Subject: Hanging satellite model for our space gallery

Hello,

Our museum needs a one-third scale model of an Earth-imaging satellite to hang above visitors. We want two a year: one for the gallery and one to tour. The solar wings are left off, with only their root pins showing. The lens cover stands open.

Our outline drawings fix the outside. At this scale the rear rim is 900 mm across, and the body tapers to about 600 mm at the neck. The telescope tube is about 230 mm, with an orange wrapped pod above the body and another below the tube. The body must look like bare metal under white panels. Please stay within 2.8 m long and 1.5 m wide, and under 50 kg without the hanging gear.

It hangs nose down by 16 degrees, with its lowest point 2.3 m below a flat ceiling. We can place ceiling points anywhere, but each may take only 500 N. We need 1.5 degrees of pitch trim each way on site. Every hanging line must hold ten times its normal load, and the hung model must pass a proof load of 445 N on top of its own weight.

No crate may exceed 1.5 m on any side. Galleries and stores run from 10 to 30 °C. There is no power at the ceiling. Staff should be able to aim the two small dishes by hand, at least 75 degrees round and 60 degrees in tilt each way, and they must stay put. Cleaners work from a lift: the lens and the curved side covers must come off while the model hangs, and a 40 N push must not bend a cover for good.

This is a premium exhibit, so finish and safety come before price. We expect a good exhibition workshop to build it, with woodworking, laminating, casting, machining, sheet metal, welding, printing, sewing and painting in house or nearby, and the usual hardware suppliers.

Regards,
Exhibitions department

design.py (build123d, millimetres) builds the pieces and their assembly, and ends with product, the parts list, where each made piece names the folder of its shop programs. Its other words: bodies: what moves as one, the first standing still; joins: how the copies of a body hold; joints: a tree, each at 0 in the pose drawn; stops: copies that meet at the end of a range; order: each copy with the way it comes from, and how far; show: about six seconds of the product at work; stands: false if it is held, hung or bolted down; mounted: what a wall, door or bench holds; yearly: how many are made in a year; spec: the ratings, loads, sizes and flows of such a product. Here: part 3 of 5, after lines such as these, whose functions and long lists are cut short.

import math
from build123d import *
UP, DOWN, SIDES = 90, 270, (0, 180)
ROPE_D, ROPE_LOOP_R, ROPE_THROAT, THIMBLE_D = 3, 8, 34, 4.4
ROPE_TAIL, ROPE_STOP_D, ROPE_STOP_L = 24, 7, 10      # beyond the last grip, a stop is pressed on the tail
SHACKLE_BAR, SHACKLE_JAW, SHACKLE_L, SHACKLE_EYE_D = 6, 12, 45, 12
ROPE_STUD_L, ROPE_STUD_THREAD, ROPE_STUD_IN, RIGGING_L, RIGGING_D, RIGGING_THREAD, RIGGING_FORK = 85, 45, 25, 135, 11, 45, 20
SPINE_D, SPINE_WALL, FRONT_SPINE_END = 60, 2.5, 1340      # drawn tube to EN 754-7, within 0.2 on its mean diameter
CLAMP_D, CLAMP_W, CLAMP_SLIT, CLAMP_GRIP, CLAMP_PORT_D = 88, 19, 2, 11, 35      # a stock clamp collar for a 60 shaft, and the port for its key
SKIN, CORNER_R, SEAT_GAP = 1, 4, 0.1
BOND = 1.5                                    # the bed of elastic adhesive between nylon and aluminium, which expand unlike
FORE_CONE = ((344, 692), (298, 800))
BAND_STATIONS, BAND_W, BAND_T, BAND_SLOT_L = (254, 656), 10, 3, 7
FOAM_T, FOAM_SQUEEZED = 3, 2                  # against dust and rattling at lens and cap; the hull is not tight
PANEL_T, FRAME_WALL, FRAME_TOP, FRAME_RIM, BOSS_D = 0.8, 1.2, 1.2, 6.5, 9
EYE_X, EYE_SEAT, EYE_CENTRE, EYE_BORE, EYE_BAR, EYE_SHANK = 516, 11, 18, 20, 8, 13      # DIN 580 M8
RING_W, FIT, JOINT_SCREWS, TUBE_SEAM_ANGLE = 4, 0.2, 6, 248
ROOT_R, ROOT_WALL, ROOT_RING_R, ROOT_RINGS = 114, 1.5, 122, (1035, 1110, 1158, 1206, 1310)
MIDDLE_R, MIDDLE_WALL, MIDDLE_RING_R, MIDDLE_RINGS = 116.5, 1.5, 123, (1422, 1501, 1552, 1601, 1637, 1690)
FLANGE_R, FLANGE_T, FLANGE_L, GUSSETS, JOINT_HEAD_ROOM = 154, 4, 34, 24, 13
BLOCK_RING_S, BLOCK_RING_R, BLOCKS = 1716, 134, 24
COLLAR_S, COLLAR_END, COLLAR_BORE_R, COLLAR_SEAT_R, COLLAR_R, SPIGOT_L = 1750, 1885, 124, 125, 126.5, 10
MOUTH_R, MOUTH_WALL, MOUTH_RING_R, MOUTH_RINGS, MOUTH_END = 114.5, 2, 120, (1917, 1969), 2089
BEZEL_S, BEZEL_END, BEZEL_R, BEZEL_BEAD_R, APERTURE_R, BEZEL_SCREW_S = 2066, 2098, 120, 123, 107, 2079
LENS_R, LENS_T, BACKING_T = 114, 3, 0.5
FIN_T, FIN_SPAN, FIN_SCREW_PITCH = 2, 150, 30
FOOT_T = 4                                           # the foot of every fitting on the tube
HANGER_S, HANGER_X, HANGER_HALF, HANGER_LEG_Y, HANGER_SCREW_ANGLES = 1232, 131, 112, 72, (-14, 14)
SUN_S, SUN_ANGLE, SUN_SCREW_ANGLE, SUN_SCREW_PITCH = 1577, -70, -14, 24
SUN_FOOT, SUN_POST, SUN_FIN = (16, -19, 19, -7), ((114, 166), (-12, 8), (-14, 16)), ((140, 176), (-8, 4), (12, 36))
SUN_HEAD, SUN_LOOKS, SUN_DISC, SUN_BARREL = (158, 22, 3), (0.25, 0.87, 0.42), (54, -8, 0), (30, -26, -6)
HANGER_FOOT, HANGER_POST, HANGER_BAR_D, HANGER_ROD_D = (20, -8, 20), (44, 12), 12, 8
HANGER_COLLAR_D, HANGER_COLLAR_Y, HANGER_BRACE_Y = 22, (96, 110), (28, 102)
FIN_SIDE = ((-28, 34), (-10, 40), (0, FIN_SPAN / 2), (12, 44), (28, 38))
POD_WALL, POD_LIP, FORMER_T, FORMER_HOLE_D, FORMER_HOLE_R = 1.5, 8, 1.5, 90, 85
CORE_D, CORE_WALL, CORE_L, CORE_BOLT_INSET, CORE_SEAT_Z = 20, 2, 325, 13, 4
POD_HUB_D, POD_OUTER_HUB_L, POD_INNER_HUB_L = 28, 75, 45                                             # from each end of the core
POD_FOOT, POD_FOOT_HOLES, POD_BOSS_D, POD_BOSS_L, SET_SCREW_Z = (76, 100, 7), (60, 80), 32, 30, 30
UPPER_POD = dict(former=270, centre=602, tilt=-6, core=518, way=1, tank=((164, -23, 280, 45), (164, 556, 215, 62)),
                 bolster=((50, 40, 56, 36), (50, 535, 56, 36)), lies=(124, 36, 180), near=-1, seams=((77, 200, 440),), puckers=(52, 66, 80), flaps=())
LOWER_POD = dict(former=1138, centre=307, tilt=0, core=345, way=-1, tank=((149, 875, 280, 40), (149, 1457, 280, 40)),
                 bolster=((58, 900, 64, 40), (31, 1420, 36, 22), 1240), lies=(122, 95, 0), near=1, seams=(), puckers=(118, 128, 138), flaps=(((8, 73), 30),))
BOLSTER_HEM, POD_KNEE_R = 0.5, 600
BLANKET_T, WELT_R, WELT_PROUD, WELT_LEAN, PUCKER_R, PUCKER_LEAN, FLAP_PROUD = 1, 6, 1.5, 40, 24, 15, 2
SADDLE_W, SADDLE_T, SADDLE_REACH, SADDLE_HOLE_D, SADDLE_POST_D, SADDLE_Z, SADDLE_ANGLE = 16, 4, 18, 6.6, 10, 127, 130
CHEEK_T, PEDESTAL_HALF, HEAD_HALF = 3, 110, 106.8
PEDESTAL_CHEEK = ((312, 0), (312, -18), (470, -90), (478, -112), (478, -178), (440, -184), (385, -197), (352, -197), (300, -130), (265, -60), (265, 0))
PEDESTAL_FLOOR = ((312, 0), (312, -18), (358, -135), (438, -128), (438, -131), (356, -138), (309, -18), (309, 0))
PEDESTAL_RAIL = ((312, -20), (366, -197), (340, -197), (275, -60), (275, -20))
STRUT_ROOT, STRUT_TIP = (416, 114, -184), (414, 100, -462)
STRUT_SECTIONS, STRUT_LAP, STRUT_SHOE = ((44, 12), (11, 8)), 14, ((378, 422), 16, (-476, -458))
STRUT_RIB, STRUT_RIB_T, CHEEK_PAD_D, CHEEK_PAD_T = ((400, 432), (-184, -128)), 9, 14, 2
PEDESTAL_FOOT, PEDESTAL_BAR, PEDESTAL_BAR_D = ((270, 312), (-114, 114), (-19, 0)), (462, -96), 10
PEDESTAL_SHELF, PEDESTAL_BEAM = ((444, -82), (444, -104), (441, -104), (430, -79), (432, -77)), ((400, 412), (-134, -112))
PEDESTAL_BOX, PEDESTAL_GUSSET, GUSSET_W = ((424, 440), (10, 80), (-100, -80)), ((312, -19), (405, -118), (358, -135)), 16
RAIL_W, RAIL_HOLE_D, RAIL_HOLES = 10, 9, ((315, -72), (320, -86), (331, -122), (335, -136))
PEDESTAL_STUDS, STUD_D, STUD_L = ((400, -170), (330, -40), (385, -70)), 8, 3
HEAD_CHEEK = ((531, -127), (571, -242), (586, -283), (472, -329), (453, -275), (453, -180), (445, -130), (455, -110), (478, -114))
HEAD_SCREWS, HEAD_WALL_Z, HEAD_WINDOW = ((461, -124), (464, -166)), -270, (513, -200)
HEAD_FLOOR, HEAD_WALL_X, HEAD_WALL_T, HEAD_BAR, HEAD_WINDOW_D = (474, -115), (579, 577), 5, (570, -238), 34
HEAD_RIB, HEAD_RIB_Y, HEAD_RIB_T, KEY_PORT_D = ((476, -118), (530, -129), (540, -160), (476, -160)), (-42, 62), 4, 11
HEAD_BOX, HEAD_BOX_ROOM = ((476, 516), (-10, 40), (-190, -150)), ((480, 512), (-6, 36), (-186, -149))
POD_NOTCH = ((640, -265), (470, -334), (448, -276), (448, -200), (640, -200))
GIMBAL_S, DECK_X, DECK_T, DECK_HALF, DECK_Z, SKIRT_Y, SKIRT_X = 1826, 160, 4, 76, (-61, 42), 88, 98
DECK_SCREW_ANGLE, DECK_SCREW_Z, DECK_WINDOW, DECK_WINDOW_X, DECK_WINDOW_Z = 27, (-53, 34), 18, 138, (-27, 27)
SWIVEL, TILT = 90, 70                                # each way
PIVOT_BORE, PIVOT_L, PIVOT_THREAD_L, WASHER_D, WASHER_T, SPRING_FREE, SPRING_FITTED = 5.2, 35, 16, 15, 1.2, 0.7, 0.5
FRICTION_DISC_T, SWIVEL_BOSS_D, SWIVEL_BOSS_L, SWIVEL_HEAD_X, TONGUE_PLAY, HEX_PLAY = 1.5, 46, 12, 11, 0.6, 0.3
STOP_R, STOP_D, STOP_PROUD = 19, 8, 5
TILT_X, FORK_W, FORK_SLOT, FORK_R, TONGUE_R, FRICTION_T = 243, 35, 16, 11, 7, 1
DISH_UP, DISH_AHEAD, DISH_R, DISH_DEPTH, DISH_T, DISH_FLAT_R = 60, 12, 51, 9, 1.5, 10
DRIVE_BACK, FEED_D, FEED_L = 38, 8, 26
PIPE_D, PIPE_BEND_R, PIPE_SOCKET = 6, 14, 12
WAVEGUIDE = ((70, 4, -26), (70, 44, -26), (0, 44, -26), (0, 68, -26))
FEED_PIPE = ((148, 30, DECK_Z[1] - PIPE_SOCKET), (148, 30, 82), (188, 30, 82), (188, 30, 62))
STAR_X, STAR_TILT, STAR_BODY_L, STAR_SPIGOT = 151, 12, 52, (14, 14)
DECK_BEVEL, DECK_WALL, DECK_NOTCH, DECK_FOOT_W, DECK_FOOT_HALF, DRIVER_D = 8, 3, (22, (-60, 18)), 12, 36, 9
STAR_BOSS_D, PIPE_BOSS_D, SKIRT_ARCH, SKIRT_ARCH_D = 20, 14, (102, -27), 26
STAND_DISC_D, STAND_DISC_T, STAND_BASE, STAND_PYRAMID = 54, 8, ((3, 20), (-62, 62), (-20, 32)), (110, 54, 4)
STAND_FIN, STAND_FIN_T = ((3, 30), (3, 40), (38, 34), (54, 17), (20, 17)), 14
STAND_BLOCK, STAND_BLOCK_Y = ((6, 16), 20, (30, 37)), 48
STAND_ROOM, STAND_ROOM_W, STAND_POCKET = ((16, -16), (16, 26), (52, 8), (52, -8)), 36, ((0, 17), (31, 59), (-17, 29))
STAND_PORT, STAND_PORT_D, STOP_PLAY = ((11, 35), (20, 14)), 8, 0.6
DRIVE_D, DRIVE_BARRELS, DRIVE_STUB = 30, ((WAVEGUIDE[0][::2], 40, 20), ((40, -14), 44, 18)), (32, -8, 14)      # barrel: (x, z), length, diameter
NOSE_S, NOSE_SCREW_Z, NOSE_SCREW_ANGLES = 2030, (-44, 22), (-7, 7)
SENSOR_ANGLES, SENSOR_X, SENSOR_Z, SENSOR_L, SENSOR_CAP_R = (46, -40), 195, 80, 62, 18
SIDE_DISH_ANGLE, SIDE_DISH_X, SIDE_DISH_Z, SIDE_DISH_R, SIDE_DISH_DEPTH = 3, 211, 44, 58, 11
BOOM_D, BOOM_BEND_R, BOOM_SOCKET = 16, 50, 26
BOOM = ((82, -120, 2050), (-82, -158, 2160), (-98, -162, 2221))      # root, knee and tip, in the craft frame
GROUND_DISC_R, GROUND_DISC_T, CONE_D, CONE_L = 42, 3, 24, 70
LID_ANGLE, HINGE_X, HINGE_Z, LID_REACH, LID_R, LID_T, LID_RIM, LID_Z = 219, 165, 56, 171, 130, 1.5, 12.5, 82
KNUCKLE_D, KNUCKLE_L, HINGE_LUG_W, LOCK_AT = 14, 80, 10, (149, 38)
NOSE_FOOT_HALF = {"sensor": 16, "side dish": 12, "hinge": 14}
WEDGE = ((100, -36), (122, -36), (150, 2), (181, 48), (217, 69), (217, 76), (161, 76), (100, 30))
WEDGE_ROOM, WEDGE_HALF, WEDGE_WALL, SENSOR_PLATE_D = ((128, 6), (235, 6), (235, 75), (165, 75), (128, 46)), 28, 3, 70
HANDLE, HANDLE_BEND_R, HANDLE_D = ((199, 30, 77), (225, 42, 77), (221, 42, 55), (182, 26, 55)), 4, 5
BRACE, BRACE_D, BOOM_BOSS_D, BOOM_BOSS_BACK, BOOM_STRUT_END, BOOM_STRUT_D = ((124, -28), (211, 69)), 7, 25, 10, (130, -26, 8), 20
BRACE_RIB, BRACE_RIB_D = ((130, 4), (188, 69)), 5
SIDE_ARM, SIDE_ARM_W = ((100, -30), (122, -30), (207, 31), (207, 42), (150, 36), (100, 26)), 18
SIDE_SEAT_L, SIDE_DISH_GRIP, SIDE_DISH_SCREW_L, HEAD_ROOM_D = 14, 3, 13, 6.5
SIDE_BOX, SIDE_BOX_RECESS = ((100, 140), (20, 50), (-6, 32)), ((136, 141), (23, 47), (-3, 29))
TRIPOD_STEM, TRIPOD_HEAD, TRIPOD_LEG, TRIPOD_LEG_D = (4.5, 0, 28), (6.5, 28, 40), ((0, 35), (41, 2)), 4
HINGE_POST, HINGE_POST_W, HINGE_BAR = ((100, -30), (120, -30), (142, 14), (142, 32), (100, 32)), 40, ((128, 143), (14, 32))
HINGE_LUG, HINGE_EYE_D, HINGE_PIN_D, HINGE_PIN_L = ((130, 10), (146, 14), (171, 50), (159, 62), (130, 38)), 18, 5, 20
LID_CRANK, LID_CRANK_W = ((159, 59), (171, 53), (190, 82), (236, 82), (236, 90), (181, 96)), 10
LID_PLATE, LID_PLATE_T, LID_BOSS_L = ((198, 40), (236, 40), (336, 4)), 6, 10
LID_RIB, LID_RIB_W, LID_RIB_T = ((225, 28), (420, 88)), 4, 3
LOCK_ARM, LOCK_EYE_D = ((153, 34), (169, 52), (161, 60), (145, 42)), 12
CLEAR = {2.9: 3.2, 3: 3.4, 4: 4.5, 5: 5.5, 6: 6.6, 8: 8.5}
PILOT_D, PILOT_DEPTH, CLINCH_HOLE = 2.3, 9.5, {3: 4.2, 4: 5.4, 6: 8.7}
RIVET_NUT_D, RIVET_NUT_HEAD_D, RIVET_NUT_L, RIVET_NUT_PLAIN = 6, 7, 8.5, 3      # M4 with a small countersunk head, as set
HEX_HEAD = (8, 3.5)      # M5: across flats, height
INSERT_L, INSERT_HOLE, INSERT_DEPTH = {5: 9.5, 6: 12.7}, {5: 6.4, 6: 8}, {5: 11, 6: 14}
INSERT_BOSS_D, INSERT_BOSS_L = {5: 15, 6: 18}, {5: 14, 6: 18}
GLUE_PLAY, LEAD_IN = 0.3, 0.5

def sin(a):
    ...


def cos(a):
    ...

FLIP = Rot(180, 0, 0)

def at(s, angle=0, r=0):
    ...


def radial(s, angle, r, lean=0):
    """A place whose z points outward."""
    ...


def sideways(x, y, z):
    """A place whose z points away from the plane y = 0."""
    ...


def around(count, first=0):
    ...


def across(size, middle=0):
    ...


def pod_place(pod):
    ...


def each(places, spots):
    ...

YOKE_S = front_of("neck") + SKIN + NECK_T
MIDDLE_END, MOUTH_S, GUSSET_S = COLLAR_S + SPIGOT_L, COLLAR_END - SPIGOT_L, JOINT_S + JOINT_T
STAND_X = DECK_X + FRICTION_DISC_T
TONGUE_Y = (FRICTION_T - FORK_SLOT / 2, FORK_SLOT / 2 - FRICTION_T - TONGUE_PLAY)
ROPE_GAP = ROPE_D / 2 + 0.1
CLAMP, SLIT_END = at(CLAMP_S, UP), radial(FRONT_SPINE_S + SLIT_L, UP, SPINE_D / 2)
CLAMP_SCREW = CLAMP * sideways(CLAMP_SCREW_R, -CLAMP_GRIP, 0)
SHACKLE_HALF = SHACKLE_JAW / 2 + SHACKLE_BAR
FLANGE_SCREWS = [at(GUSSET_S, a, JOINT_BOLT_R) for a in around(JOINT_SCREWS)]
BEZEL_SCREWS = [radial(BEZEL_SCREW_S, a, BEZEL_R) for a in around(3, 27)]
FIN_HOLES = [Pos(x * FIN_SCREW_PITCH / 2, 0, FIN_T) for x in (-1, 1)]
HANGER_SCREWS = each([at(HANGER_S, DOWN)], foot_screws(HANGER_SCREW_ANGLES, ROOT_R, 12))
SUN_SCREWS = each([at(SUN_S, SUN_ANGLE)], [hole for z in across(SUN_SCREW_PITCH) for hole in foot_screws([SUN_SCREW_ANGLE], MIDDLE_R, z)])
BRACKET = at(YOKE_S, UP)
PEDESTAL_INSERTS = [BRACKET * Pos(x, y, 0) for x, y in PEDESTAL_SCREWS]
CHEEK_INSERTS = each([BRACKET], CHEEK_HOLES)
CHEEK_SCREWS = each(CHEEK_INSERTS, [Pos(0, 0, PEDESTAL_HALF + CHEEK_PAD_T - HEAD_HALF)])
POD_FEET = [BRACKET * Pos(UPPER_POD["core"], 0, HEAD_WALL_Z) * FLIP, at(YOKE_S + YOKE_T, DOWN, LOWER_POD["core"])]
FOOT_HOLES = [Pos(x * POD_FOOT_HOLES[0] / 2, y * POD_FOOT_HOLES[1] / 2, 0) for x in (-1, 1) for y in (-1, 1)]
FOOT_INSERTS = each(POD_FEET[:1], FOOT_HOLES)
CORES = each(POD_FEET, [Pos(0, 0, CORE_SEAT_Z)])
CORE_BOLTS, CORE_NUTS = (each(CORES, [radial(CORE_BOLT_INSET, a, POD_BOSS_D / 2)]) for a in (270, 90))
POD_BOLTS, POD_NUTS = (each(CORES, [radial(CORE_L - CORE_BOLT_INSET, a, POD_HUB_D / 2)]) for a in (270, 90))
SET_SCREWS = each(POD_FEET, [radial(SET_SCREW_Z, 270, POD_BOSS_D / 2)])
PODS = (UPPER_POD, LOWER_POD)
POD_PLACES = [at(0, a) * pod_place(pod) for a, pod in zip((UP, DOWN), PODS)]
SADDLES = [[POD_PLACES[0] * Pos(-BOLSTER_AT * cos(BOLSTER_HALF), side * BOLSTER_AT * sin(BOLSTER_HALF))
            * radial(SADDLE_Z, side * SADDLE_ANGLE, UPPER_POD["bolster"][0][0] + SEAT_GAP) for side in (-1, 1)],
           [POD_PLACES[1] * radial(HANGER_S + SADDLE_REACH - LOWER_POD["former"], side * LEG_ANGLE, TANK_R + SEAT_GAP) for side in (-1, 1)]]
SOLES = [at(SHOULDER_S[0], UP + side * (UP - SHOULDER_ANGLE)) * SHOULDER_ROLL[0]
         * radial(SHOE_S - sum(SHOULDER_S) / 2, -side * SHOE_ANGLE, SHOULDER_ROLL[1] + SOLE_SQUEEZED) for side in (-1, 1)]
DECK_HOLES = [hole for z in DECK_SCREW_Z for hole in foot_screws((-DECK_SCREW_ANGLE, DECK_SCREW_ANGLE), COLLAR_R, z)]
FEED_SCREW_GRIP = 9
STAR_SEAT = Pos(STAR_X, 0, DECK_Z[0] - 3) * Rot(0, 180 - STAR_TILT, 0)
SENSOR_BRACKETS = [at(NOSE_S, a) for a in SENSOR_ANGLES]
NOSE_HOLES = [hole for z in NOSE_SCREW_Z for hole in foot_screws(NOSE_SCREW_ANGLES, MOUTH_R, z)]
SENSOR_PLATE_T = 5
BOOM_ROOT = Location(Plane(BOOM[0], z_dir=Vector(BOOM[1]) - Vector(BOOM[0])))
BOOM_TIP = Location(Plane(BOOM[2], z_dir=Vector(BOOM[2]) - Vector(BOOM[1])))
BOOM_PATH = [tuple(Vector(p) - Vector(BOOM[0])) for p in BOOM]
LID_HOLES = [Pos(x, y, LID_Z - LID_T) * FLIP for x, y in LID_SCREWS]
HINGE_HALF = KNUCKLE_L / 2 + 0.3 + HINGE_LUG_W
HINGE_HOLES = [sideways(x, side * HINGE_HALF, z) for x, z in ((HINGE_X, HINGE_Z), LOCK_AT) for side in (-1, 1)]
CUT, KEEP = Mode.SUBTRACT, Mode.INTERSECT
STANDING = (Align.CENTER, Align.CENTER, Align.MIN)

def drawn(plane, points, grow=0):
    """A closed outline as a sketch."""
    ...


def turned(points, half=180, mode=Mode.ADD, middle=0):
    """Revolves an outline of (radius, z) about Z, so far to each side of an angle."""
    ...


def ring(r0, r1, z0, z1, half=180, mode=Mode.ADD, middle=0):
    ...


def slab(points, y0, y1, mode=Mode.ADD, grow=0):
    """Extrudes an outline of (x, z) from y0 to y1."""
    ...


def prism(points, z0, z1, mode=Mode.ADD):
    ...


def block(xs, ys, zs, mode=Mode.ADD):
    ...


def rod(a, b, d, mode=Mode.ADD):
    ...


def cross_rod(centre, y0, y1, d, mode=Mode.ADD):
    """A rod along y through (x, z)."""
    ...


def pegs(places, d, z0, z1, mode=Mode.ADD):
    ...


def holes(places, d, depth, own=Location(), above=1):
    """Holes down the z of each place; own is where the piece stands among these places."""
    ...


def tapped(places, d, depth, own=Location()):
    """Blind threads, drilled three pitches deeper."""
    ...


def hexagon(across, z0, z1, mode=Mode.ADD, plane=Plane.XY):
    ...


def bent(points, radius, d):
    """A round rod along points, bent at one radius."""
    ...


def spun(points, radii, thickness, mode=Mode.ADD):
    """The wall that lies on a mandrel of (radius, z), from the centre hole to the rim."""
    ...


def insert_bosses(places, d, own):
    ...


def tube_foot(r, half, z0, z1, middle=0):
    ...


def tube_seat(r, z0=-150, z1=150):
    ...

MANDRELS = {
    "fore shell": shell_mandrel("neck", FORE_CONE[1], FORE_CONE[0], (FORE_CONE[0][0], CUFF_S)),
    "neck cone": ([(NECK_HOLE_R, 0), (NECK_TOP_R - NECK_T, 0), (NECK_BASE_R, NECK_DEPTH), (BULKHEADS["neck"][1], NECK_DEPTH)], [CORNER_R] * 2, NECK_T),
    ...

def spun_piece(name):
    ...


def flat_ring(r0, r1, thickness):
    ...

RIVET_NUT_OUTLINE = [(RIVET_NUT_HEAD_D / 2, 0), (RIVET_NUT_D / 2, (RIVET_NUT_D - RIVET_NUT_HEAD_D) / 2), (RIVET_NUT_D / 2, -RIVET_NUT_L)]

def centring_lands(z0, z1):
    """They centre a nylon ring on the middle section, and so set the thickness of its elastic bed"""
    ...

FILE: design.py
def make_gusset_flange():
    """It carries nothing: the joint's screws stand clear in its holes, and its bore is chamfered for the weld."""
    bore = MIDDLE_R + BOND
    with BuildPart() as gusset:
        slab([(bore + 1, 1), (FLANGE_R - 2, 1), (FLANGE_R - 2, FLANGE_T + 2), (bore + 4, FLANGE_L - 2), (bore + 1, FLANGE_L - 2)], -1.5, 1.5)
    with BuildPart() as flange:
        ring(bore, FLANGE_R, 0, FLANGE_T)
        ring(bore, bore + 3, 0, FLANGE_L)
        with PolarLocations(0, GUSSETS, 180 / GUSSETS):
            add(gusset.part)
        pegs(each([at(-GUSSET_S)], FLANGE_SCREWS), JOINT_HEAD_ROOM, 0, FLANGE_T, CUT)
        turned([(bore, 0), (bore + 2, 0), (bore, 2)], mode=CUT)
        centring_lands(FLANGE_T, FLANGE_L - 2)
    return flange.part


def make_block_ring():
    """A ring of small blocks between two thin flanges."""
    length, bore, sleeve = COLLAR_S - BLOCK_RING_S, MIDDLE_R + BOND, COLLAR_SEAT_R
    with BuildPart() as hoop:
        ring(bore, BLOCK_RING_R - 3, 0, 3)
        ring(sleeve, sleeve + 2, 0, length)
        ring(bore, BLOCK_RING_R, length - 3, length)
        for z in (0, length - 3):
            centring_lands(z, z + 3)
        with Locations(*[radial(length / 2 - 4, a, sleeve + 1) for a in around(BLOCKS)]):
            Box(length - 14, 9, BLOCK_RING_R - sleeve - 2, align=STANDING)
    return hoop.part


BEZEL_L, BEZEL_SEAT_L = BEZEL_END - BEZEL_S, MOUTH_END + BACKING_T + FOAM_SQUEEZED + LENS_T - BEZEL_S
BEZEL_OUTSIDE = [(BEZEL_BEAD_R, 0), (BEZEL_BEAD_R, RING_W), (BEZEL_R, RING_W), (BEZEL_R, BEZEL_L - 1.5), (BEZEL_R - 1.5, BEZEL_L)]
BEZEL_BORE_R = MOUTH_R + FIT
BEZEL_INSIDE = [(APERTURE_R, BEZEL_L), (APERTURE_R, BEZEL_SEAT_L), (BEZEL_BORE_R, BEZEL_SEAT_L), (BEZEL_BORE_R, LEAD_IN), (BEZEL_BORE_R + LEAD_IN, 0)]


def make_bezel():
    with BuildPart() as bezel:
        turned([*BEZEL_OUTSIDE, *BEZEL_INSIDE])
        holes(BEZEL_SCREWS, CLEAR[4], 6, at(BEZEL_S))
    return bezel.part


def make_lens():
    return flat_ring(0, LENS_R, LENS_T)


def make_lens_backing():
    return flat_ring(0, LENS_R, BACKING_T)


def make_lens_gasket():
    return flat_ring(APERTURE_R + 0.5, LENS_R, FOAM_T)


def make_fin_plate():
    """A flat plate on top of the tube, with a pointed horn on each side."""
    with BuildPart() as plate:
        with BuildSketch() as outline:
            Polygon(*[(x, -y) for x, y in FIN_SIDE], *FIN_SIDE[::-1], align=None)
            fillet(outline.vertices(), 1.5)
        extrude(amount=FIN_T)
        holes(FIN_HOLES, CLEAR[4], FIN_T)
    return plate.part


def make_sun_sensor():
    """A round head that looks to the side, on a post under the tube."""
    head = Location(Plane(SUN_HEAD, z_dir=SUN_LOOKS))
    with BuildPart() as sensor:
        tube_foot(MIDDLE_R, *SUN_FOOT)
        block(*SUN_POST)
        block(*SUN_FIN)
        pegs([head], *SUN_DISC)
        pegs([head], *SUN_BARREL)
        tube_seat(MIDDLE_R)
        holes(SUN_SCREWS, CLEAR[4], FOOT_T + 1, at(SUN_S, SUN_ANGLE))
    return sensor.part


def saddle(seat, foot, post_d):
    """A post from a point to a small plate that lies on a pod's boss; the hole leaves the pod room to find its place."""
    rod(foot, (seat * Pos(SADDLE_REACH, 0, 0)).position, post_d)
    with Locations(seat * Pos(SADDLE_REACH / 2, 0, 0)):
        Box(SADDLE_REACH + SADDLE_W, SADDLE_W, SADDLE_T, align=STANDING)
    pegs([seat * Pos(SADDLE_REACH, 0, 0)], 2 * SADDLE_W, -post_d, 0, CUT)
    pegs([seat], SADDLE_HOLE_D, 0, SADDLE_T, CUT)


def make_pod_hanger():
    """A cross bar under the tube, whose two legs carry the lower pod's front."""
    own = at(HANGER_S, DOWN)
    with BuildPart() as hanger:
        tube_foot(ROOT_R, *HANGER_FOOT)
        block((ROOT_R - FOOT_T, HANGER_X + 2), *map(across, HANGER_POST))
        rod((HANGER_X, -HANGER_HALF, 0), (HANGER_X, HANGER_HALF, 0), HANGER_BAR_D)
        for side, seat in zip((-1, 1), SADDLES[1]):
            rod(*[(HANGER_X, side * y, 0) for y in HANGER_COLLAR_Y], HANGER_COLLAR_D)
            rod(*[(x, side * y, 0) for x, y in zip((ROOT_R, HANGER_X - 4), HANGER_BRACE_Y)], HANGER_ROD_D)
            saddle(own.inverse() * seat, (HANGER_X, side * HANGER_LEG_Y, 0), HANGER_ROD_D)
        tube_seat(ROOT_R)
        holes(HANGER_SCREWS, CLEAR[4], FOOT_T + 1, own)
    return hanger.part


# ================================================================ pods
def capsule(size, wall, origin):
    """Half the section of a tank with dished ends, so far inside its skin."""
    ends, knees = size[:2], [(size[0][0] - wall, s - origin) for s in size[2:]]
    tips = [(0, s - origin - way * wall) for way, (_, s, _, _) in zip((-1, 1), ends)]
    rims = [(r - wall, z - way * (crown - wall - math.sqrt((crown - wall) ** 2 - (r - wall) ** 2))) for way, (_, z), (r, _, crown, _) in zip((-1, 1), tips, ends)]
    with BuildSketch(Plane.XZ) as half:
        with BuildLine():
            TangentArc(tips[0], rims[0], tangent=(1, 0))
            Polyline(rims[0], *knees, rims[1])
            TangentArc(tips[1], rims[1], tangent=(1, 0))
            Line(*tips)
        make_face()
        for corner, radius in zip([*rims, *knees], [ends[0][-1], ends[1][-1], POD_KNEE_R]):
            fillet(half.vertices().sort_by_distance(corner)[0], radius - wall)
    return half.sketch


def pod_body(pod, inset):
    """What lies so far inside a pod's blanket: the tank, and the bolster with its two rolled edges. The upper pod is notched for the head."""
    r, half, middle = pod["lies"]
    quilt = capsule(pod["bolster"], inset + BOLSTER_HEM, pod["former"])
    with BuildPart() as roll:
        revolve(Rot(0, 0, 180) * capsule(pod["bolster"], inset, pod["former"]), Axis.Z)
    with BuildPart() as body:
        revolve(Rot(0, 0, middle + 180) * capsule(pod["tank"], inset, pod["former"]), Axis.Z)
        revolve(at(0, middle - half, r) * (quilt + mirror(quilt, Plane.YZ, Mode.PRIVATE)), Axis.Z, 2 * half)
        for side in (-1, 1):
            add(at(0, middle + side * half, r) * roll.part)
        if pod is UPPER_POD:
            extrude(pod_place(pod).inverse() * drawn(Plane.XZ, [(x, z + YOKE_S) for x, z in POD_NOTCH], inset), POD_REACH, both=True, mode=CUT)
    return body.part


POD_REACH = 400      # more than any size of a pod, from its former


def pod_slice(pod, inset, z0, z1):
    """A length of the pod's body, measured from the former toward the foot."""
    with BuildPart() as piece:
        add(pod_body(pod, inset))
        block(across(2 * POD_REACH), across(2 * POD_REACH), (pod["way"] * z0, pod["way"] * z1), KEEP)
    return piece.part


def pod_cup(k):
    """The half of a pod that sits on the core: an open cup with two hubs, a pierced former, and a lip for the other half"""
    pod, own, inside = PODS[k], POD_PLACES[k], BLANKET_T + POD_WALL
    core, lip, toward = own.inverse() * CORES[k], inside + GLUE_PLAY, 0 if pod["core"] > pod["centre"] else 180
    with BuildPart() as room:
        add(pod_slice(pod, inside, FORMER_T, POD_REACH))
        pegs([core], POD_HUB_D, 0, POD_OUTER_HUB_L, CUT)
    with BuildPart() as cup:
        add(pod_slice(pod, BLANKET_T, 0, POD_REACH))
        add(pod_slice(pod, lip, -POD_LIP, 0))
        add(pod_slice(pod, lip + POD_WALL, -POD_LIP, 0), mode=CUT)
        add(room.part, mode=CUT)
        pegs([at(0, toward + a, FORMER_HOLE_R) for a in around(5)[1:]], FORMER_HOLE_D, -2 * FORMER_T, 2 * FORMER_T, CUT)
        pegs([core], POD_HUB_D, CORE_L - POD_INNER_HUB_L, CORE_L)
        pegs([core], CORE_D + GLUE_PLAY, 0, CORE_L, CUT)
        holes([POD_BOLTS[k]], CLEAR[5], POD_HUB_D + 1, own)
        if pod is UPPER_POD:
            insert_bosses(SADDLES[k], 5, POD_PLACES[k])
    return cup.part


def pod_end(k):
    """The other half, a plain open cup"""
    pod = PODS[k]
    with BuildPart() as cup:
        add(pod_slice(pod, BLANKET_T, -POD_REACH, 0))
        add(pod_body(pod, BLANKET_T + POD_WALL), mode=CUT)
        if pod is LOWER_POD:
            insert_bosses(SADDLES[k], 5, POD_PLACES[k])
    return cup.part


def make_upper_pod():
    return pod_cup(0)


def make_upper_pod_tail():
    return pod_end(0)


def make_lower_pod():
    return pod_cup(1)


def make_lower_pod_nose():
    return pod_end(1)


def knuckle(pod, way, lean, depth):
    """(radius, z) of a point so deep under the knuckle at the tank's front (way 1) or rear, where its face leans so far."""
    r, s, crown, corner = pod["tank"][way > 0]
    centre = s - pod["former"] - way * (crown - math.sqrt((crown - corner) ** 2 - (r - corner) ** 2))
    return r - corner + (corner - depth) * cos(lean), centre + way * (corner - depth) * sin(lean)


def blanket_shape(k, hand, inset):
    """The near (hand 1) or far side of a pod with the welts, puckers and flaps of its blanket, so far inside the cloth's face."""
    pod, welt, sunk = PODS[k], WELT_R - inset, WELT_R - WELT_PROUD
    body, (r, z) = pod_body(pod, inset), knuckle(pod, 1, PUCKER_LEAN, sunk + PUCKER_R)
    with BuildPart() as shape:
        add(body)
        for hoop_r, hoop_z in (knuckle(pod, way, WELT_LEAN, sunk) for way in (-1, 1)):
            with Locations(at(hoop_z, DOWN)):
                Torus(hoop_r, welt)
        with Locations(*[at(z, a, r) * Rot(90, 0, 180) for a in pod["puckers"]]):
            Torus(PUCKER_R, welt)
        for a, s0, s1 in pod["seams"]:
            pegs([at(-pod["former"], a, pod["tank"][0][0] - sunk)], 2 * welt, s0 + inset, s1 - inset)
        for (x0, x1), width in pod["flaps"] if hand > 0 else ():
            with BuildPart():
                add(Pos(0, 0, FLAP_PROUD) * body)
                block((x0 + inset, x1 - inset), (-1, width - inset), (0, POD_REACH), KEEP)
        block(across(2 * POD_REACH), (0, POD_REACH), across(2 * POD_REACH), KEEP)
        if hand != pod["near"]:
            mirror(about=Plane.XZ, mode=Mode.REPLACE)
    return shape.part


def blanket_holes(k):
    """(places, diameter, depth) of the holes for the core and the bosses."""
    return [([CORES[k] * FLIP], CORE_D + 2, POD_OUTER_HUB_L), (SADDLES[k], INSERT_BOSS_D[5] + 1, 4)]


def blanket(k, hand):
    """Half the cloth of a pod. Its seam allowances, which are turned in, are left out"""
    with BuildPart() as cloth:
        add(blanket_shape(k, hand, 0))
        add(blanket_shape(k, hand, BLANKET_T), mode=CUT)
        for places, d, depth in blanket_holes(k):
            holes(places, d, depth, POD_PLACES[k])
    return cloth.part


def make_upper_near_blanket():
    return blanket(0, 1)


def make_upper_far_blanket():
    return blanket(0, -1)


def make_lower_near_blanket():
    return blanket(1, 1)


def make_lower_far_blanket():
    return blanket(1, -1)


CORE_HOLES = [radial(z, 270, CORE_D / 2) for z in (CORE_BOLT_INSET, CORE_L - CORE_BOLT_INSET)]


def make_pod_core():
    """One cross bolt sets its depth and angle in the pod, the other holds it in its foot."""
    with BuildPart() as core:
        ring(CORE_D / 2 - CORE_WALL, CORE_D / 2, 0, CORE_L)
        holes(CORE_HOLES, CLEAR[5], CORE_D + 1)
    return core.part


POD_FOOT_CORNER_R, POD_FOOT_BORE, SET_SCREW_THREAD = 6, CORE_D + 0.5, 9


def make_pod_foot():
    """Its bore passes a raw tube; a set screw then takes up the play."""
    length, width, thickness = POD_FOOT
    top = thickness + POD_BOSS_L
    with BuildPart() as foot:
        with BuildSketch():
            RectangleRounded(length, width, POD_FOOT_CORNER_R)
            with Locations(*FOOT_HOLES):
                Circle(CLEAR[6] / 2, mode=CUT)
        extrude(amount=thickness)
        ring(0, POD_BOSS_D / 2, thickness, top)
        turned([(0, CORE_SEAT_Z), (POD_FOOT_BORE / 2, CORE_SEAT_Z), (POD_FOOT_BORE / 2, top - LEAD_IN), (POD_FOOT_BORE / 2 + LEAD_IN, top), (0, top)], mode=CUT)
        holes(CORE_BOLTS[:1], CLEAR[5], POD_BOSS_D + 1, POD_FEET[0])
        holes(SET_SCREWS[:1], 5, SET_SCREW_THREAD, POD_FEET[0])
    return foot.part

def make_pedestal():
    """The open white frame on the fore shell: cheeks, floor, cross bars, pierced rails, and two struts, which stand on the shoulder panels and carry the pod's middle."""
    inner = PEDESTAL_HALF - CHEEK_T
    (r0, s0), (r1, s1) = ((r + SKIN + SEAT_GAP, s - YOKE_S + 3) for r, s in FORE_CONE)
    band_r, band_z, behind = r0 + 8, BAND_STATIONS[1] + BAND_W + 1 - YOKE_S, -220
    hull = [(0, 1), (r1, 1), (r1, s1), (r0, s0), (r0, band_z), (band_r, band_z), (band_r, behind), (0, behind)]
    with BuildPart() as frame:
        slab(PEDESTAL_FLOOR, -inner, inner)
        block(*PEDESTAL_FOOT)
        cross_rod(PEDESTAL_BAR, -inner, inner, PEDESTAL_BAR_D)
        slab(PEDESTAL_SHELF, -inner, inner)
        block(PEDESTAL_BEAM[0], (-inner, inner), PEDESTAL_BEAM[1])
        block(*PEDESTAL_BOX)
        for side, seat, sole in zip((-1, 1), SADDLES[0], SOLES):
            slab(PEDESTAL_CHEEK, side * inner, side * PEDESTAL_HALF)
            slab(PEDESTAL_RAIL, side * PEDESTAL_HALF, side * (PEDESTAL_HALF + RAIL_W))
            slab(PEDESTAL_GUSSET, side * (inner - GUSSET_W), side * inner)
            holes([sideways(x, side * (PEDESTAL_HALF + RAIL_W), z) for x, z in RAIL_HOLES], RAIL_HOLE_D, RAIL_W - 2)
            pegs([sideways(x, side * PEDESTAL_HALF, z) for x, z in PEDESTAL_STUDS], STUD_D, -1, STUD_L)
            for (x, y, z), size, lap in zip((STRUT_ROOT, STRUT_TIP), STRUT_SECTIONS, (STRUT_LAP, 0)):
                with BuildSketch(Plane.XY.offset(z + lap)):
                    with Locations((x, side * y)):
                        RectangleRounded(*size, 3)
            loft()
            block(STRUT_SHOE[0], across(STRUT_SHOE[1], side * STRUT_TIP[1]), STRUT_SHOE[2])
            pegs([BRACKET.inverse() * sole], 3 * STRUT_SHOE[1], -STRUT_SHOE[1], 0, CUT)
            saddle(BRACKET.inverse() * seat, (STRUT_TIP[0], side * STRUT_TIP[1], sum(STRUT_SHOE[2]) / 2), SADDLE_POST_D)
            block(STRUT_RIB[0], (side * (inner - STRUT_RIB_T), side * inner), STRUT_RIB[1])
        pegs(each([BRACKET.inverse()], CHEEK_SCREWS), CHEEK_PAD_D, -CHEEK_PAD_T - 1, 0)
        turned(hull, 60, CUT)
        holes(PEDESTAL_INSERTS, INSERT_HOLE[6], INSERT_DEPTH[6], BRACKET)
        holes(CHEEK_SCREWS, CLEAR[5], CHEEK_T + CHEEK_PAD_T + 0.1, BRACKET)
    return frame.part


def make_head():
    """The box on the pedestal, open at the front; the upper pod's foot is bolted to its cross wall."""
    inner, (floor, front) = HEAD_HALF - CHEEK_T, HEAD_FLOOR
    roof = [*HEAD_CHEEK[:3], *[(x - CHEEK_T, z) for x, z in HEAD_CHEEK[2::-1]]]
    wall = [(floor, HEAD_WALL_Z), (HEAD_WALL_X[0], HEAD_WALL_Z), (HEAD_WALL_X[1], HEAD_WALL_Z + HEAD_WALL_T), (floor, HEAD_WALL_Z + HEAD_WALL_T)]
    with BuildPart() as head:
        slab(roof, -inner, inner)
        block((floor, floor + CHEEK_T), (-inner, inner), (HEAD_WALL_Z, front))
        slab(wall, -inner, inner)
        cross_rod(HEAD_BAR, -inner, inner, PEDESTAL_BAR_D)
        for y in HEAD_RIB_Y:
            slab(HEAD_RIB, *across(HEAD_RIB_T, y))
        block(*HEAD_BOX)
        block(*HEAD_BOX_ROOM, CUT)
        for side in (-1, 1):
            slab(HEAD_CHEEK, side * inner, side * HEAD_HALF)
            cross_rod(HEAD_WINDOW, side * (inner - 1), side * HEAD_HALF, HEAD_WINDOW_D, CUT)
        insert_bosses(CHEEK_INSERTS, 5, BRACKET)
        insert_bosses(FOOT_INSERTS, 6, BRACKET)
        pegs(each([BRACKET.inverse()], (CORE_BOLTS[0], SET_SCREWS[0])), KEY_PORT_D, 0, HEAD_HALF, CUT)      # lets the core's screws and their keys through the far cheek
    return head.part


# ================================================================ steerable dishes
def make_deck():
    """The platform of a dish, astride the collar section. A spanner reaches the swivel's nut through the notch in its front."""
    z0, z1 = DECK_Z
    side = [(DECK_X, DECK_HALF), (DECK_X - DECK_BEVEL, SKIRT_Y), (SKIRT_X, SKIRT_Y)]
    room = [(DECK_X - DECK_T, DECK_HALF - 2), (DECK_X - DECK_BEVEL - 2, SKIRT_Y - DECK_WALL), (SKIRT_X - 1, SKIRT_Y - DECK_WALL)]
    pivot, stop, socket = radial(0, 0, DECK_X), radial(-STOP_R, 0, DECK_X), Pos(*FEED_PIPE[0])
    with BuildPart() as deck:
        prism([*[(x, -y) for x, y in side[::-1]], *side], z0, z1)
        prism([*[(x, -y) for x, y in room[::-1]], *room], z0 + DECK_WALL, z1 - DECK_WALL, CUT)
        block((DECK_X - DECK_NOTCH[0], DECK_X - DECK_T), DECK_NOTCH[1], (z1 - DECK_WALL - 1, z1 + 1), CUT)
        for z in DECK_SCREW_Z:
            tube_foot(COLLAR_R, DECK_FOOT_HALF, *across(DECK_FOOT_W, z))
        pegs([pivot], SWIVEL_BOSS_D, -SWIVEL_BOSS_L, -1)
        pegs([stop], STOP_D, -1, STOP_PROUD)
        pegs([STAR_SEAT], STAR_BOSS_D, -STAR_SPIGOT[1] - DECK_WALL, 0)
        pegs([socket], PIPE_BOSS_D, -2, PIPE_SOCKET)
        tube_seat(COLLAR_R)
        cross_rod(SKIRT_ARCH, -SKIRT_Y, SKIRT_Y, SKIRT_ARCH_D, CUT)
        for z in DECK_WINDOW_Z:
            for y in (-SKIRT_Y, SKIRT_Y):
                block(across(DECK_WINDOW, DECK_WINDOW_X), across(2 * DECK_T, y), across(DECK_WINDOW, z), CUT)
        holes(DECK_HOLES, CLEAR[4], FOOT_T + 1)
        pegs(DECK_HOLES, DRIVER_D, 0, DECK_HALF, CUT)
        holes([pivot], PIVOT_BORE, SWIVEL_BOSS_L)
        holes([STAR_SEAT], STAR_SPIGOT[0] + GLUE_PLAY, STAR_SPIGOT[1] + 1)
        pegs([socket], PIPE_D + GLUE_PLAY, 0, PIPE_SOCKET + 1, CUT)
    return deck.part


def make_friction_disc():
    """The stand turns on it; the deck's stop peg keeps it still"""
    with BuildPart() as disc:
        with BuildSketch():
            Circle(STAND_DISC_D / 2)
            Circle(CLEAR[5] / 2, mode=CUT)
            with Locations((STOP_R, 0)):
                Circle(STOP_D / 2 + STOP_PLAY, mode=CUT)
        extrude(amount=FRICTION_DISC_T)
    return disc.part


def make_stand():
    """A hollow pyramid that swivels on the deck and ends in the fork of the tilt axis; the slot's flanks stop the tilt."""
    top, beyond = TILT_X - STAND_X, 40
    flank = [(top + t * cos(TILT) - TONGUE_R * sin(TILT), t * sin(TILT) + TONGUE_R * cos(TILT)) for t in (0, beyond)]
    depth, reach = STOP_PROUD - FRICTION_DISC_T + STOP_PLAY, SWIVEL - math.degrees(STOP_PLAY / STOP_R)
    with BuildPart() as groove:      # for the stop peg
        ring(*across(STOP_D + 2 * STOP_PLAY, STOP_R), 0, depth, reach)
        pegs([at(0, end * reach, STOP_R) for end in (-1, 1)], STOP_D + 2 * STOP_PLAY, 0, depth)
    with BuildPart() as stand:
        pegs([radial(0, 0, 0)], STAND_DISC_D, 0, STAND_DISC_T)
        block(*STAND_BASE)
        for x, (width, length, ahead) in ((STAND_BASE[0][1], STAND_PYRAMID), (top - FORK_R, (FORK_W, 2 * FORK_R, 0))):
            with BuildSketch(Plane.YZ.offset(x)):
                with Locations((0, ahead)):
                    Rectangle(width, length)
        loft()
        block((top - FORK_R, top), across(FORK_W), across(2 * FORK_R))
        cross_rod((top, 0), *across(FORK_W), 2 * FORK_R)
        slab(STAND_FIN, *across(STAND_FIN_T))
        slab([*flank, (top + beyond, beyond), (top + beyond, -beyond), *[(x, -z) for x, z in flank[::-1]]], *across(FORK_SLOT), CUT)
        cross_rod((top, 0), *across(FORK_SLOT), 2 * TONGUE_R + 0.8, CUT)
        cross_rod((top, 0), -FORK_W, 0, PIVOT_BORE, CUT)
        hexagon(HEX_HEAD[0] + HEX_PLAY, 0, FORK_W, CUT, Plane(sideways(top, 1, 0)))      # the bolt's head slides here, and presses the tongue on the other cheek
        add(Rot(0, 90, 0) * groove.part, mode=CUT)
        slab(STAND_ROOM, *across(STAND_ROOM_W), CUT)
        for side in (-1, 1):
            block(STAND_BLOCK[0], across(STAND_BLOCK[1], side * STAND_BLOCK_Y), STAND_BLOCK[2])
            block(STAND_POCKET[0], [side * y for y in STAND_POCKET[1]], STAND_POCKET[2], CUT)
            rod(*[(x, side * y, 0) for x, y in STAND_PORT], STAND_PORT_D, CUT)
        hexagon(HEX_HEAD[0] + HEX_PLAY, SWIVEL_HEAD_X, top, CUT, Plane.YZ)      # the swivel bolt drops in from the fork
        holes([radial(0, 0, SWIVEL_HEAD_X)], CLEAR[5], SWIVEL_HEAD_X)
    return stand.part


def make_dish_arm():
    """Tilts in the fork; its head imitates the drive behind the dish."""
    axis, (stub_l, stub_z, stub_d) = [Pos(DISH_UP, 0, 0)], DRIVE_STUB
    with BuildPart() as arm:
        cross_rod((0, 0), *TONGUE_Y, 2 * TONGUE_R)
        block((0, DISH_UP), TONGUE_Y, across(2 * TONGUE_R))
        pegs(axis, DRIVE_D, -DRIVE_BACK, DISH_AHEAD - 5)
        pegs(axis, 2 * DISH_FLAT_R - 1, 0, DISH_AHEAD)
        for centre, length, d in DRIVE_BARRELS:
            cross_rod(centre, *across(length), d)
        rod((DISH_UP, 0, stub_z), (DISH_UP + stub_l, 0, stub_z), stub_d)
        cross_rod((0, 0), -FORK_W, FORK_W, PIVOT_BORE, CUT)
        centre, length, _ = DRIVE_BARRELS[0]
        for side in (-1, 1):
            cross_rod(centre, side * WAVEGUIDE[0][1], side * (length / 2 + 1), PIPE_D + GLUE_PLAY, CUT)
        pegs(axis, CLEAR[3], 0, DISH_AHEAD, CUT)
        pegs(axis, HEAD_ROOM_D, -DRIVE_BACK, DISH_AHEAD - FEED_SCREW_GRIP, CUT)
    return arm.part


def make_dish():
    return spun_piece("dish")


FEED_OUTLINE = [(FEED_D / 2, 0), (FEED_D / 2, FEED_L - 8), (FEED_D / 2 - 1.5, FEED_L - 6), (FEED_D / 2 - 1.5, FEED_L)]
FEED_THREAD = 8


def make_feed():
    with BuildPart() as feed:
        turned([(0, 0), *FEED_OUTLINE, (0, FEED_L)])
        tapped([FLIP], 3, FEED_THREAD)
    return feed.part


def make_waveguide():
    with BuildPart() as pipe:
        bent(WAVEGUIDE, PIPE_BEND_R, PIPE_D)
    return pipe.part


def make_feed_pipe():
    with BuildPart() as pipe:
        bent(FEED_PIPE, PIPE_BEND_R, PIPE_D)
    return pipe.part


STAR_BACK = [(STAR_SPIGOT[0] / 2 - 0.5, -STAR_SPIGOT[1]), (STAR_SPIGOT[0] / 2, 0.5 - STAR_SPIGOT[1]), (STAR_SPIGOT[0] / 2, 0), (11, 0), (11, 22), (15, 22), (15, 36), (18, 36)]
STAR_FRONT = [(18, STAR_BODY_L), (8, STAR_BODY_L), (8, STAR_BODY_L + 3.5), (7.5, STAR_BODY_L + 4)]
HOOD_OUTSIDE, HOOD_INSIDE = [(22, 0), (33, 18), (33, 40)], [(31, 40), (31, 19), (21, 4), (8.1, 4), (8.1, 0)]


def make_star_sensor():
    with BuildPart() as body:
        turned([(0, STAR_BACK[0][1]), *STAR_BACK, *STAR_FRONT, (0, STAR_FRONT[-1][1])])
    return body.part


def make_star_hood():
    with BuildPart() as hood:
        turned([*HOOD_OUTSIDE, *HOOD_INSIDE])
    return hood.part


# ================================================================ fittings at the mouth
def nose_foot(kind):
    tube_foot(MOUTH_R, NOSE_FOOT_HALF[kind], NOSE_SCREW_Z[0] - 8, BEZEL_S - NOSE_S - 2)


def nose_seat():
    tube_seat(MOUTH_R)
    tube_seat(BEZEL_BEAD_R + 1, BEZEL_S - NOSE_S - 1)
    holes(NOSE_HOLES, CLEAR[4], FOOT_T + 1)
    pegs(NOSE_HOLES, DRIVER_D, 0, 2 * WEDGE_HALF, CUT)


def sensor_bracket(upper):
    """A hollow wedge that holds a horizon sensor out beside the lens."""
    plate = Pos(SENSOR_X, 0, SENSOR_Z)
    with BuildPart() as bracket:
        nose_foot("sensor")
        slab(WEDGE, -WEDGE_HALF, WEDGE_HALF)
        slab(WEDGE_ROOM, WEDGE_WALL - WEDGE_HALF, WEDGE_HALF - WEDGE_WALL, CUT)
        pegs([plate], SENSOR_PLATE_D, -SENSOR_PLATE_T, 0)
        for side in (-1, 1):
            if upper:
                bent([(x, side * y, z) for x, y, z in HANDLE], HANDLE_BEND_R, HANDLE_D)
            else:
                for line, d in ((BRACE, BRACE_D), (BRACE_RIB, BRACE_RIB_D)):
                    rod(*[(x, side * WEDGE_HALF, z) for x, z in line], d)
        if not upper:
            socket = SENSOR_BRACKETS[1].inverse() * BOOM_ROOT
            pegs([socket], BOOM_BOSS_D, -BOOM_BOSS_BACK, BOOM_SOCKET)
            rod(socket.position, BOOM_STRUT_END, BOOM_STRUT_D)
            pegs([socket], BOOM_D + GLUE_PLAY, 0, 2 * BOOM_SOCKET, CUT)
        nose_seat()
        holes([plate], CLEAR[4], SENSOR_PLATE_T + 1)
    return bracket.part


def make_upper_sensor_bracket():
    return sensor_bracket(True)


def make_lower_sensor_bracket():
    """It also has the socket of the boom."""
    return sensor_bracket(False)


SENSOR_OUTLINE = [(37, 0), (37, 5), (36, 6), (28, 6), (28, SENSOR_L - 17), (27, SENSOR_L - 16), (21, SENSOR_L - 16), (21, SENSOR_L - 1), (20, SENSOR_L)]
SENSOR_THREAD, SENSOR_SOCKET, SENSOR_PORT_D, SENSOR_PORT_DEPTH = 14, (12, 8), 6, 2
SENSOR_PORTS = [radial(SENSOR_L - 8, a, SENSOR_OUTLINE[-2][0]) for a in around(10)]


def make_horizon_sensor():
    with BuildPart() as sensor:
        turned([(0, 0), *SENSOR_OUTLINE, (0, SENSOR_L)])
        tapped([FLIP], 4, SENSOR_THREAD)
        holes([Pos(0, 0, SENSOR_L)], *SENSOR_SOCKET)
        holes(SENSOR_PORTS, SENSOR_PORT_D, SENSOR_PORT_DEPTH)
    return sensor.part


CAP_SPIGOT_R, CAP_SPIGOT_L, CAP_COLLAR_L = SENSOR_SOCKET[0] / 2 - 0.05, SENSOR_SOCKET[1] - 1, 3


def make_sensor_cap():
    with BuildPart() as cap:
        with BuildSketch(Plane.XZ):
            with BuildLine():
                Polyline((0, CAP_COLLAR_L + SENSOR_CAP_R), (0, -CAP_SPIGOT_L), (CAP_SPIGOT_R, -CAP_SPIGOT_L), (CAP_SPIGOT_R, 0), (SENSOR_CAP_R, 0), (SENSOR_CAP_R, CAP_COLLAR_L))
                CenterArc((0, CAP_COLLAR_L), SENSOR_CAP_R, 0, 90)
            make_face()
        revolve(axis=Axis.Z)
    return cap.part


def make_side_bracket():
    """The arm of the fixed dish, with a small framed box beside it."""
    seat = Pos(SIDE_DISH_X, 0, SIDE_DISH_Z)
    with BuildPart() as bracket:
        nose_foot("side dish")
        slab(SIDE_ARM, *across(SIDE_ARM_W))
        pegs([seat], 2 * DISH_FLAT_R - 1, -SIDE_SEAT_L, 0)
        block(*SIDE_BOX)
        block(*SIDE_BOX_RECESS, CUT)
        nose_seat()
        holes([seat], CLEAR[3], SIDE_DISH_GRIP + 1)
        pegs([seat], HEAD_ROOM_D, -SIDE_SEAT_L, -SIDE_DISH_GRIP, CUT)
    return bracket.part


def make_side_dish():
    return spun_piece("side dish")


def make_tripod_feed():
    """Screwed at its stem; its three feet are bonded in the dish."""
    points, radii, _ = MANDRELS["side dish"]
    with BuildPart() as feed:
        ring(0, *TRIPOD_STEM)
        ring(0, *TRIPOD_HEAD)
        for a in around(3):
            rod(*[at(z, a, r).position for r, z in TRIPOD_LEG], TRIPOD_LEG_D)
        spun(points, radii, 2 * TRIPOD_LEG_D, CUT)
        holes([FLIP], PILOT_D, PILOT_DEPTH)
    return feed.part


BOOM_THREAD = 16


def make_boom():
    with BuildPart() as boom:
        bent(BOOM_PATH, BOOM_BEND_R, BOOM_D)
        tapped([BOOM_TIP], 6, BOOM_THREAD, Pos(BOOM[0]))
    return boom.part


def make_ground_disc():
    return flat_ring(CLEAR[6] / 2, GROUND_DISC_R, GROUND_DISC_T)


CONE_OUTLINE, CONE_THREAD = [(CONE_D / 2, 0), (CONE_D / 2, 3), (2.5, CONE_L)], 14


def make_antenna_cone():
    with BuildPart() as cone:
        turned([(0, 0), *CONE_OUTLINE, (0, CONE_L)])
        tapped([FLIP], 6, CONE_THREAD)
    return cone.part


def make_lid_hinge():
    """Two lugs on a cross bar beside the bezel."""
    with BuildPart() as hinge:
        nose_foot("hinge")
        slab(HINGE_POST, *across(HINGE_POST_W))
        block(HINGE_BAR[0], (-HINGE_HALF, HINGE_HALF), HINGE_BAR[1])
        for side in (-1, 1):
            lug = side * (HINGE_HALF - HINGE_LUG_W), side * HINGE_HALF
            slab(HINGE_LUG, *lug)
            cross_rod((HINGE_X, HINGE_Z), *lug, HINGE_EYE_D)
        nose_seat()
        holes(HINGE_HOLES, HINGE_PIN_D, HINGE_HALF)
    return hinge.part


def make_lid_arm():
    """A knuckle, two cranked arms, and a three-cornered plate on the lid, from which two thin ribs run to its rim. A second pair of pins fixes it open."""
    half = KNUCKLE_L / 2
    with BuildPart() as arm:
        cross_rod((HINGE_X, HINGE_Z), -half, half, KNUCKLE_D)
        for side in (-1, 1):
            flanks = side * (half - LID_CRANK_W), side * half
            slab(LID_CRANK, *flanks)
            slab(LOCK_ARM, *flanks)
            cross_rod(LOCK_AT, *flanks, LOCK_EYE_D)
        prism([*[(x, -y) for x, y in LID_PLATE], *LID_PLATE[::-1]], LID_Z, LID_Z + LID_PLATE_T)
        for side in (-1, 1):
            prism([(x, side * (y + edge)) for (x, y), edge in zip([*LID_RIB, *LID_RIB[::-1]], [-LID_RIB_W / 2] * 2 + [LID_RIB_W / 2] * 2)], LID_Z, LID_Z + LID_RIB_T)
        pegs(LID_HOLES, BOSS_D, -LID_T - LID_BOSS_L, -LID_T)
        holes(HINGE_HOLES, HINGE_PIN_D, HINGE_HALF)
        holes(LID_HOLES, PILOT_D, LID_T + LID_BOSS_L)
    return arm.part


def make_lid():
    return spun_piece("lid")


# ================================================================ bought parts
CAP_HEADS = {3: (5.5, 2.5), 5: (8.5, 4), 6: (10, 5), 8: (13, 6)}                                     # diameter, key
BUTTON_HEADS = {3: (5.7, 1.65, 2), 4: (7.6, 2.2, 2.5), 5: (9.5, 2.75, 3), 6: (10.5, 3.3, 4)}         # diameter, height, key
LOCK_NUTS = {5: (8, 4.7, 6.2), 6: (10, 5.2, 7), 8: (13, 6.8, 9.2)}                                   # across flats, hexagon, height
CLINCH_NUTS = {3: (6.3, 1.5), 4: (7.9, 2), 6: (11, 4)}                                               # diameter, height


def make_cap_screw(d, length):
    head, key = CAP_HEADS[d]
    with BuildPart() as screw:
        turned([(0, -length), (d / 2, -length), (d / 2, 0), (head / 2, 0), (head / 2, d), (0, d)])
        hexagon(key, 0.45 * d, d, CUT)
    return screw.part


def make_button_screw(d, length):
    head, height, key = BUTTON_HEADS[d]
    with BuildPart() as screw:
        turned([(0, -length), (d / 2, -length), (d / 2, 0), (head / 2, 0), (head / 2, 0.15 * height), (0.42 * head, 0.55 * height), (0.65 * key, height), (0, height)])
        hexagon(key, 0.4 * height, height, CUT)
    return screw.part


def make_tapping_screw(length):
    with BuildPart() as screw:
        turned([(0, -length), (0.3, -length), (1.45, 2.3 - length), (1.45, 0), (2.75, 0), (2.75, 1.4), (1.8, 2.4), (0, 2.4)])
        block((-1.4, 1.4), (-0.35, 0.35), (1.1, 2.4), CUT)
        block((-0.35, 0.35), (-1.4, 1.4), (1.1, 2.4), CUT)
    return screw.part


def make_hexagon_bolt():
    """ISO 4014 M5."""
    with BuildPart() as bolt:
        ring(0, 2.5, -PIVOT_L, 0)
        hexagon(HEX_HEAD[0], 0, HEX_HEAD[1])
    return bolt.part


def make_clamp_collar():
    """In one piece, slit along x; its screw passes one jaw and is threaded in the other."""
    screw = CLAMP.inverse() * CLAMP_SCREW
    with BuildPart() as collar:
        ring(SPINE_D / 2, CLAMP_D / 2, *across(CLAMP_W))
        block((0, CLAMP_D), across(CLAMP_SLIT), across(CLAMP_W), CUT)
        pegs([screw], CAP_HEADS[8][0] + 0.5, 0, CLAMP_D / 2, CUT)
        holes([screw], CLEAR[8], CLAMP_GRIP)
        holes([screw], 8, CLAMP_D / 2)
    return collar.part


def make_rivet_nut():
    """Without the bulge that setting raises behind the wall"""
    with BuildPart() as nut:
        turned([(2.1, 0), *RIVET_NUT_OUTLINE, (2, -RIVET_NUT_L), (2, -RIVET_NUT_PLAIN), (2.1, -RIVET_NUT_PLAIN)])
    return nut.part


def make_lock_nut(d):
    across, low, height = LOCK_NUTS[d]
    with BuildPart() as nut:
        hexagon(across, 0, low)
        ring(0, 0.45 * across, low, height)
        ring(0, d / 2, 0, height, mode=CUT)
    return nut.part


def make_clinch_nut(d):
    body, height = CLINCH_NUTS[d]
    with BuildPart() as nut:
        turned([(d / 2, -0.9), (CLINCH_HOLE[d] / 2, -0.9), (CLINCH_HOLE[d] / 2, 0), (body / 2, 0), (body / 2, height), (d / 2, height)])
    return nut.part


def make_insert(d):
    """Drawn at the size of its hole, without the knurl that is melted into the wall"""
    with BuildPart() as insert:
        ring(d / 2, INSERT_HOLE[d] / 2, -INSERT_L[d], 0)
    return insert.part


def make_set_screw(d, length, key):
    with BuildPart() as screw:
        turned([(0, -length), (0.35 * d, -length), (d / 2, 0.15 * d - length), (d / 2, 0), (0, 0)])
        hexagon(key, -0.4 * d, 0, CUT)
    return screw.part


def make_grooved_pin():
    """ISO 8740; its three grooves, whose ridges stand 0.1 proud and bite into the nylon, are left out"""
    r = HINGE_PIN_D / 2
    with BuildPart() as pin:
        turned([(0, 0), (r - 0.3, 0), (r, -0.3), (r, 1 - HINGE_PIN_L), (r - 0.4, -HINGE_PIN_L), (0, -HINGE_PIN_L)])
    return pin.part


def make_stud(d, length):
    with BuildPart() as stud:
        ring(0, d / 2, -length, 0)
    return stud.part


def make_disc_spring():
    """DIN 2093 B 10, a shallow cone 0.4 thick, drawn as a plain ring of its free height"""
    return flat_ring(2.6, 5, SPRING_FREE)


def make_eye_bolt():
    """DIN 580 M8."""
    with BuildPart() as eye:
        turned([(0, -EYE_SHANK), (4, -EYE_SHANK), (4, 0), (10, 0), (10, 3), (6, 6), (0, 6)])
        with Locations(Pos(0, 0, EYE_CENTRE) * Rot(90, 0, 0)):
            Torus((EYE_BORE + EYE_BAR) / 2, EYE_BAR / 2)
    return eye.part


def make_rope(length, grips):
    """A wire rope with a swaged stud; its origin is the bottom of its eye. The thimble, the grips and the stop on its tail are drawn as one with it"""
    gap, r, tail = ROPE_GAP, ROPE_LOOP_R, grips[-1] + ROPE_TAIL
    with BuildPart() as rope:
        with BuildLine(Plane.XZ):
            FilletPolyline((-gap, length), (-gap, ROPE_THROAT), (-r, 2 * r), (-r, r), radius=20)
            CenterArc((0, r), r, 180, 180)
            FilletPolyline((r, r), (r, 2 * r), (gap, ROPE_THROAT), (gap, tail), radius=20)
        with BuildSketch(Plane.XY.offset(length)):
            with Locations((-gap, 0)):
                Circle(ROPE_D / 2)
        sweep()
        with BuildSketch(Plane.XY.offset(r)):
            with Locations((r, 0)):
                Circle(THIMBLE_D / 2)
        revolve(axis=Axis((0, 0, r), (0, 1, 0)), revolution_arc=180)
        pegs([Pos(-gap, 0, length)], 6, -ROPE_STUD_L, 0)
        pegs([Pos(gap, 0, tail)], ROPE_STOP_D, -ROPE_STOP_L, 1)
        for z in grips:
            block((-5, 5), (-11, 11), (z - 6, z + 6))
            for y in (-6, 6):
                rod((0, y, z), (-14, y, z), 5)
                rod((-5, y, z), (-9, y, z), 9)
    return rope.part


def jaws():
    """The two eyes of a shackle or fork: the pin passes one and screws into the other."""
    for side, d in ((1, SHACKLE_BAR + 0.3), (-1, SHACKLE_BAR)):
        cross_rod((0, 0), side * SHACKLE_JAW / 2, side * SHACKLE_HALF, SHACKLE_EYE_D)
        cross_rod((0, 0), 0, side * (SHACKLE_HALF + 1), d, CUT)


def make_shackle():
    r = (SHACKLE_JAW + SHACKLE_BAR) / 2
    crown = SHACKLE_L + SHACKLE_BAR - r
    with BuildPart() as shackle:
        with BuildLine(Plane.YZ):
            Line((r, 0), (r, crown))
            CenterArc((0, crown), r, 0, 180)
            Line((-r, crown), (-r, 0))
        with BuildSketch():
            with Locations((0, r)):
                Circle(SHACKLE_BAR / 2 - 0.02)
        sweep()
        jaws()
    return shackle.part


def make_screw_pin():
    """With a collar and a pierced flat head, by which it is wired against turning."""
    with BuildPart() as pin:
        turned([(0, -2 * SHACKLE_HALF), (SHACKLE_BAR / 2, -2 * SHACKLE_HALF), (SHACKLE_BAR / 2, 0), (5, 0), (5, 2), (0, 2)])
        block(across(9), across(3), (2, 11))
        cross_rod((0, 7), -2, 2, 3, CUT)
    return pin.part
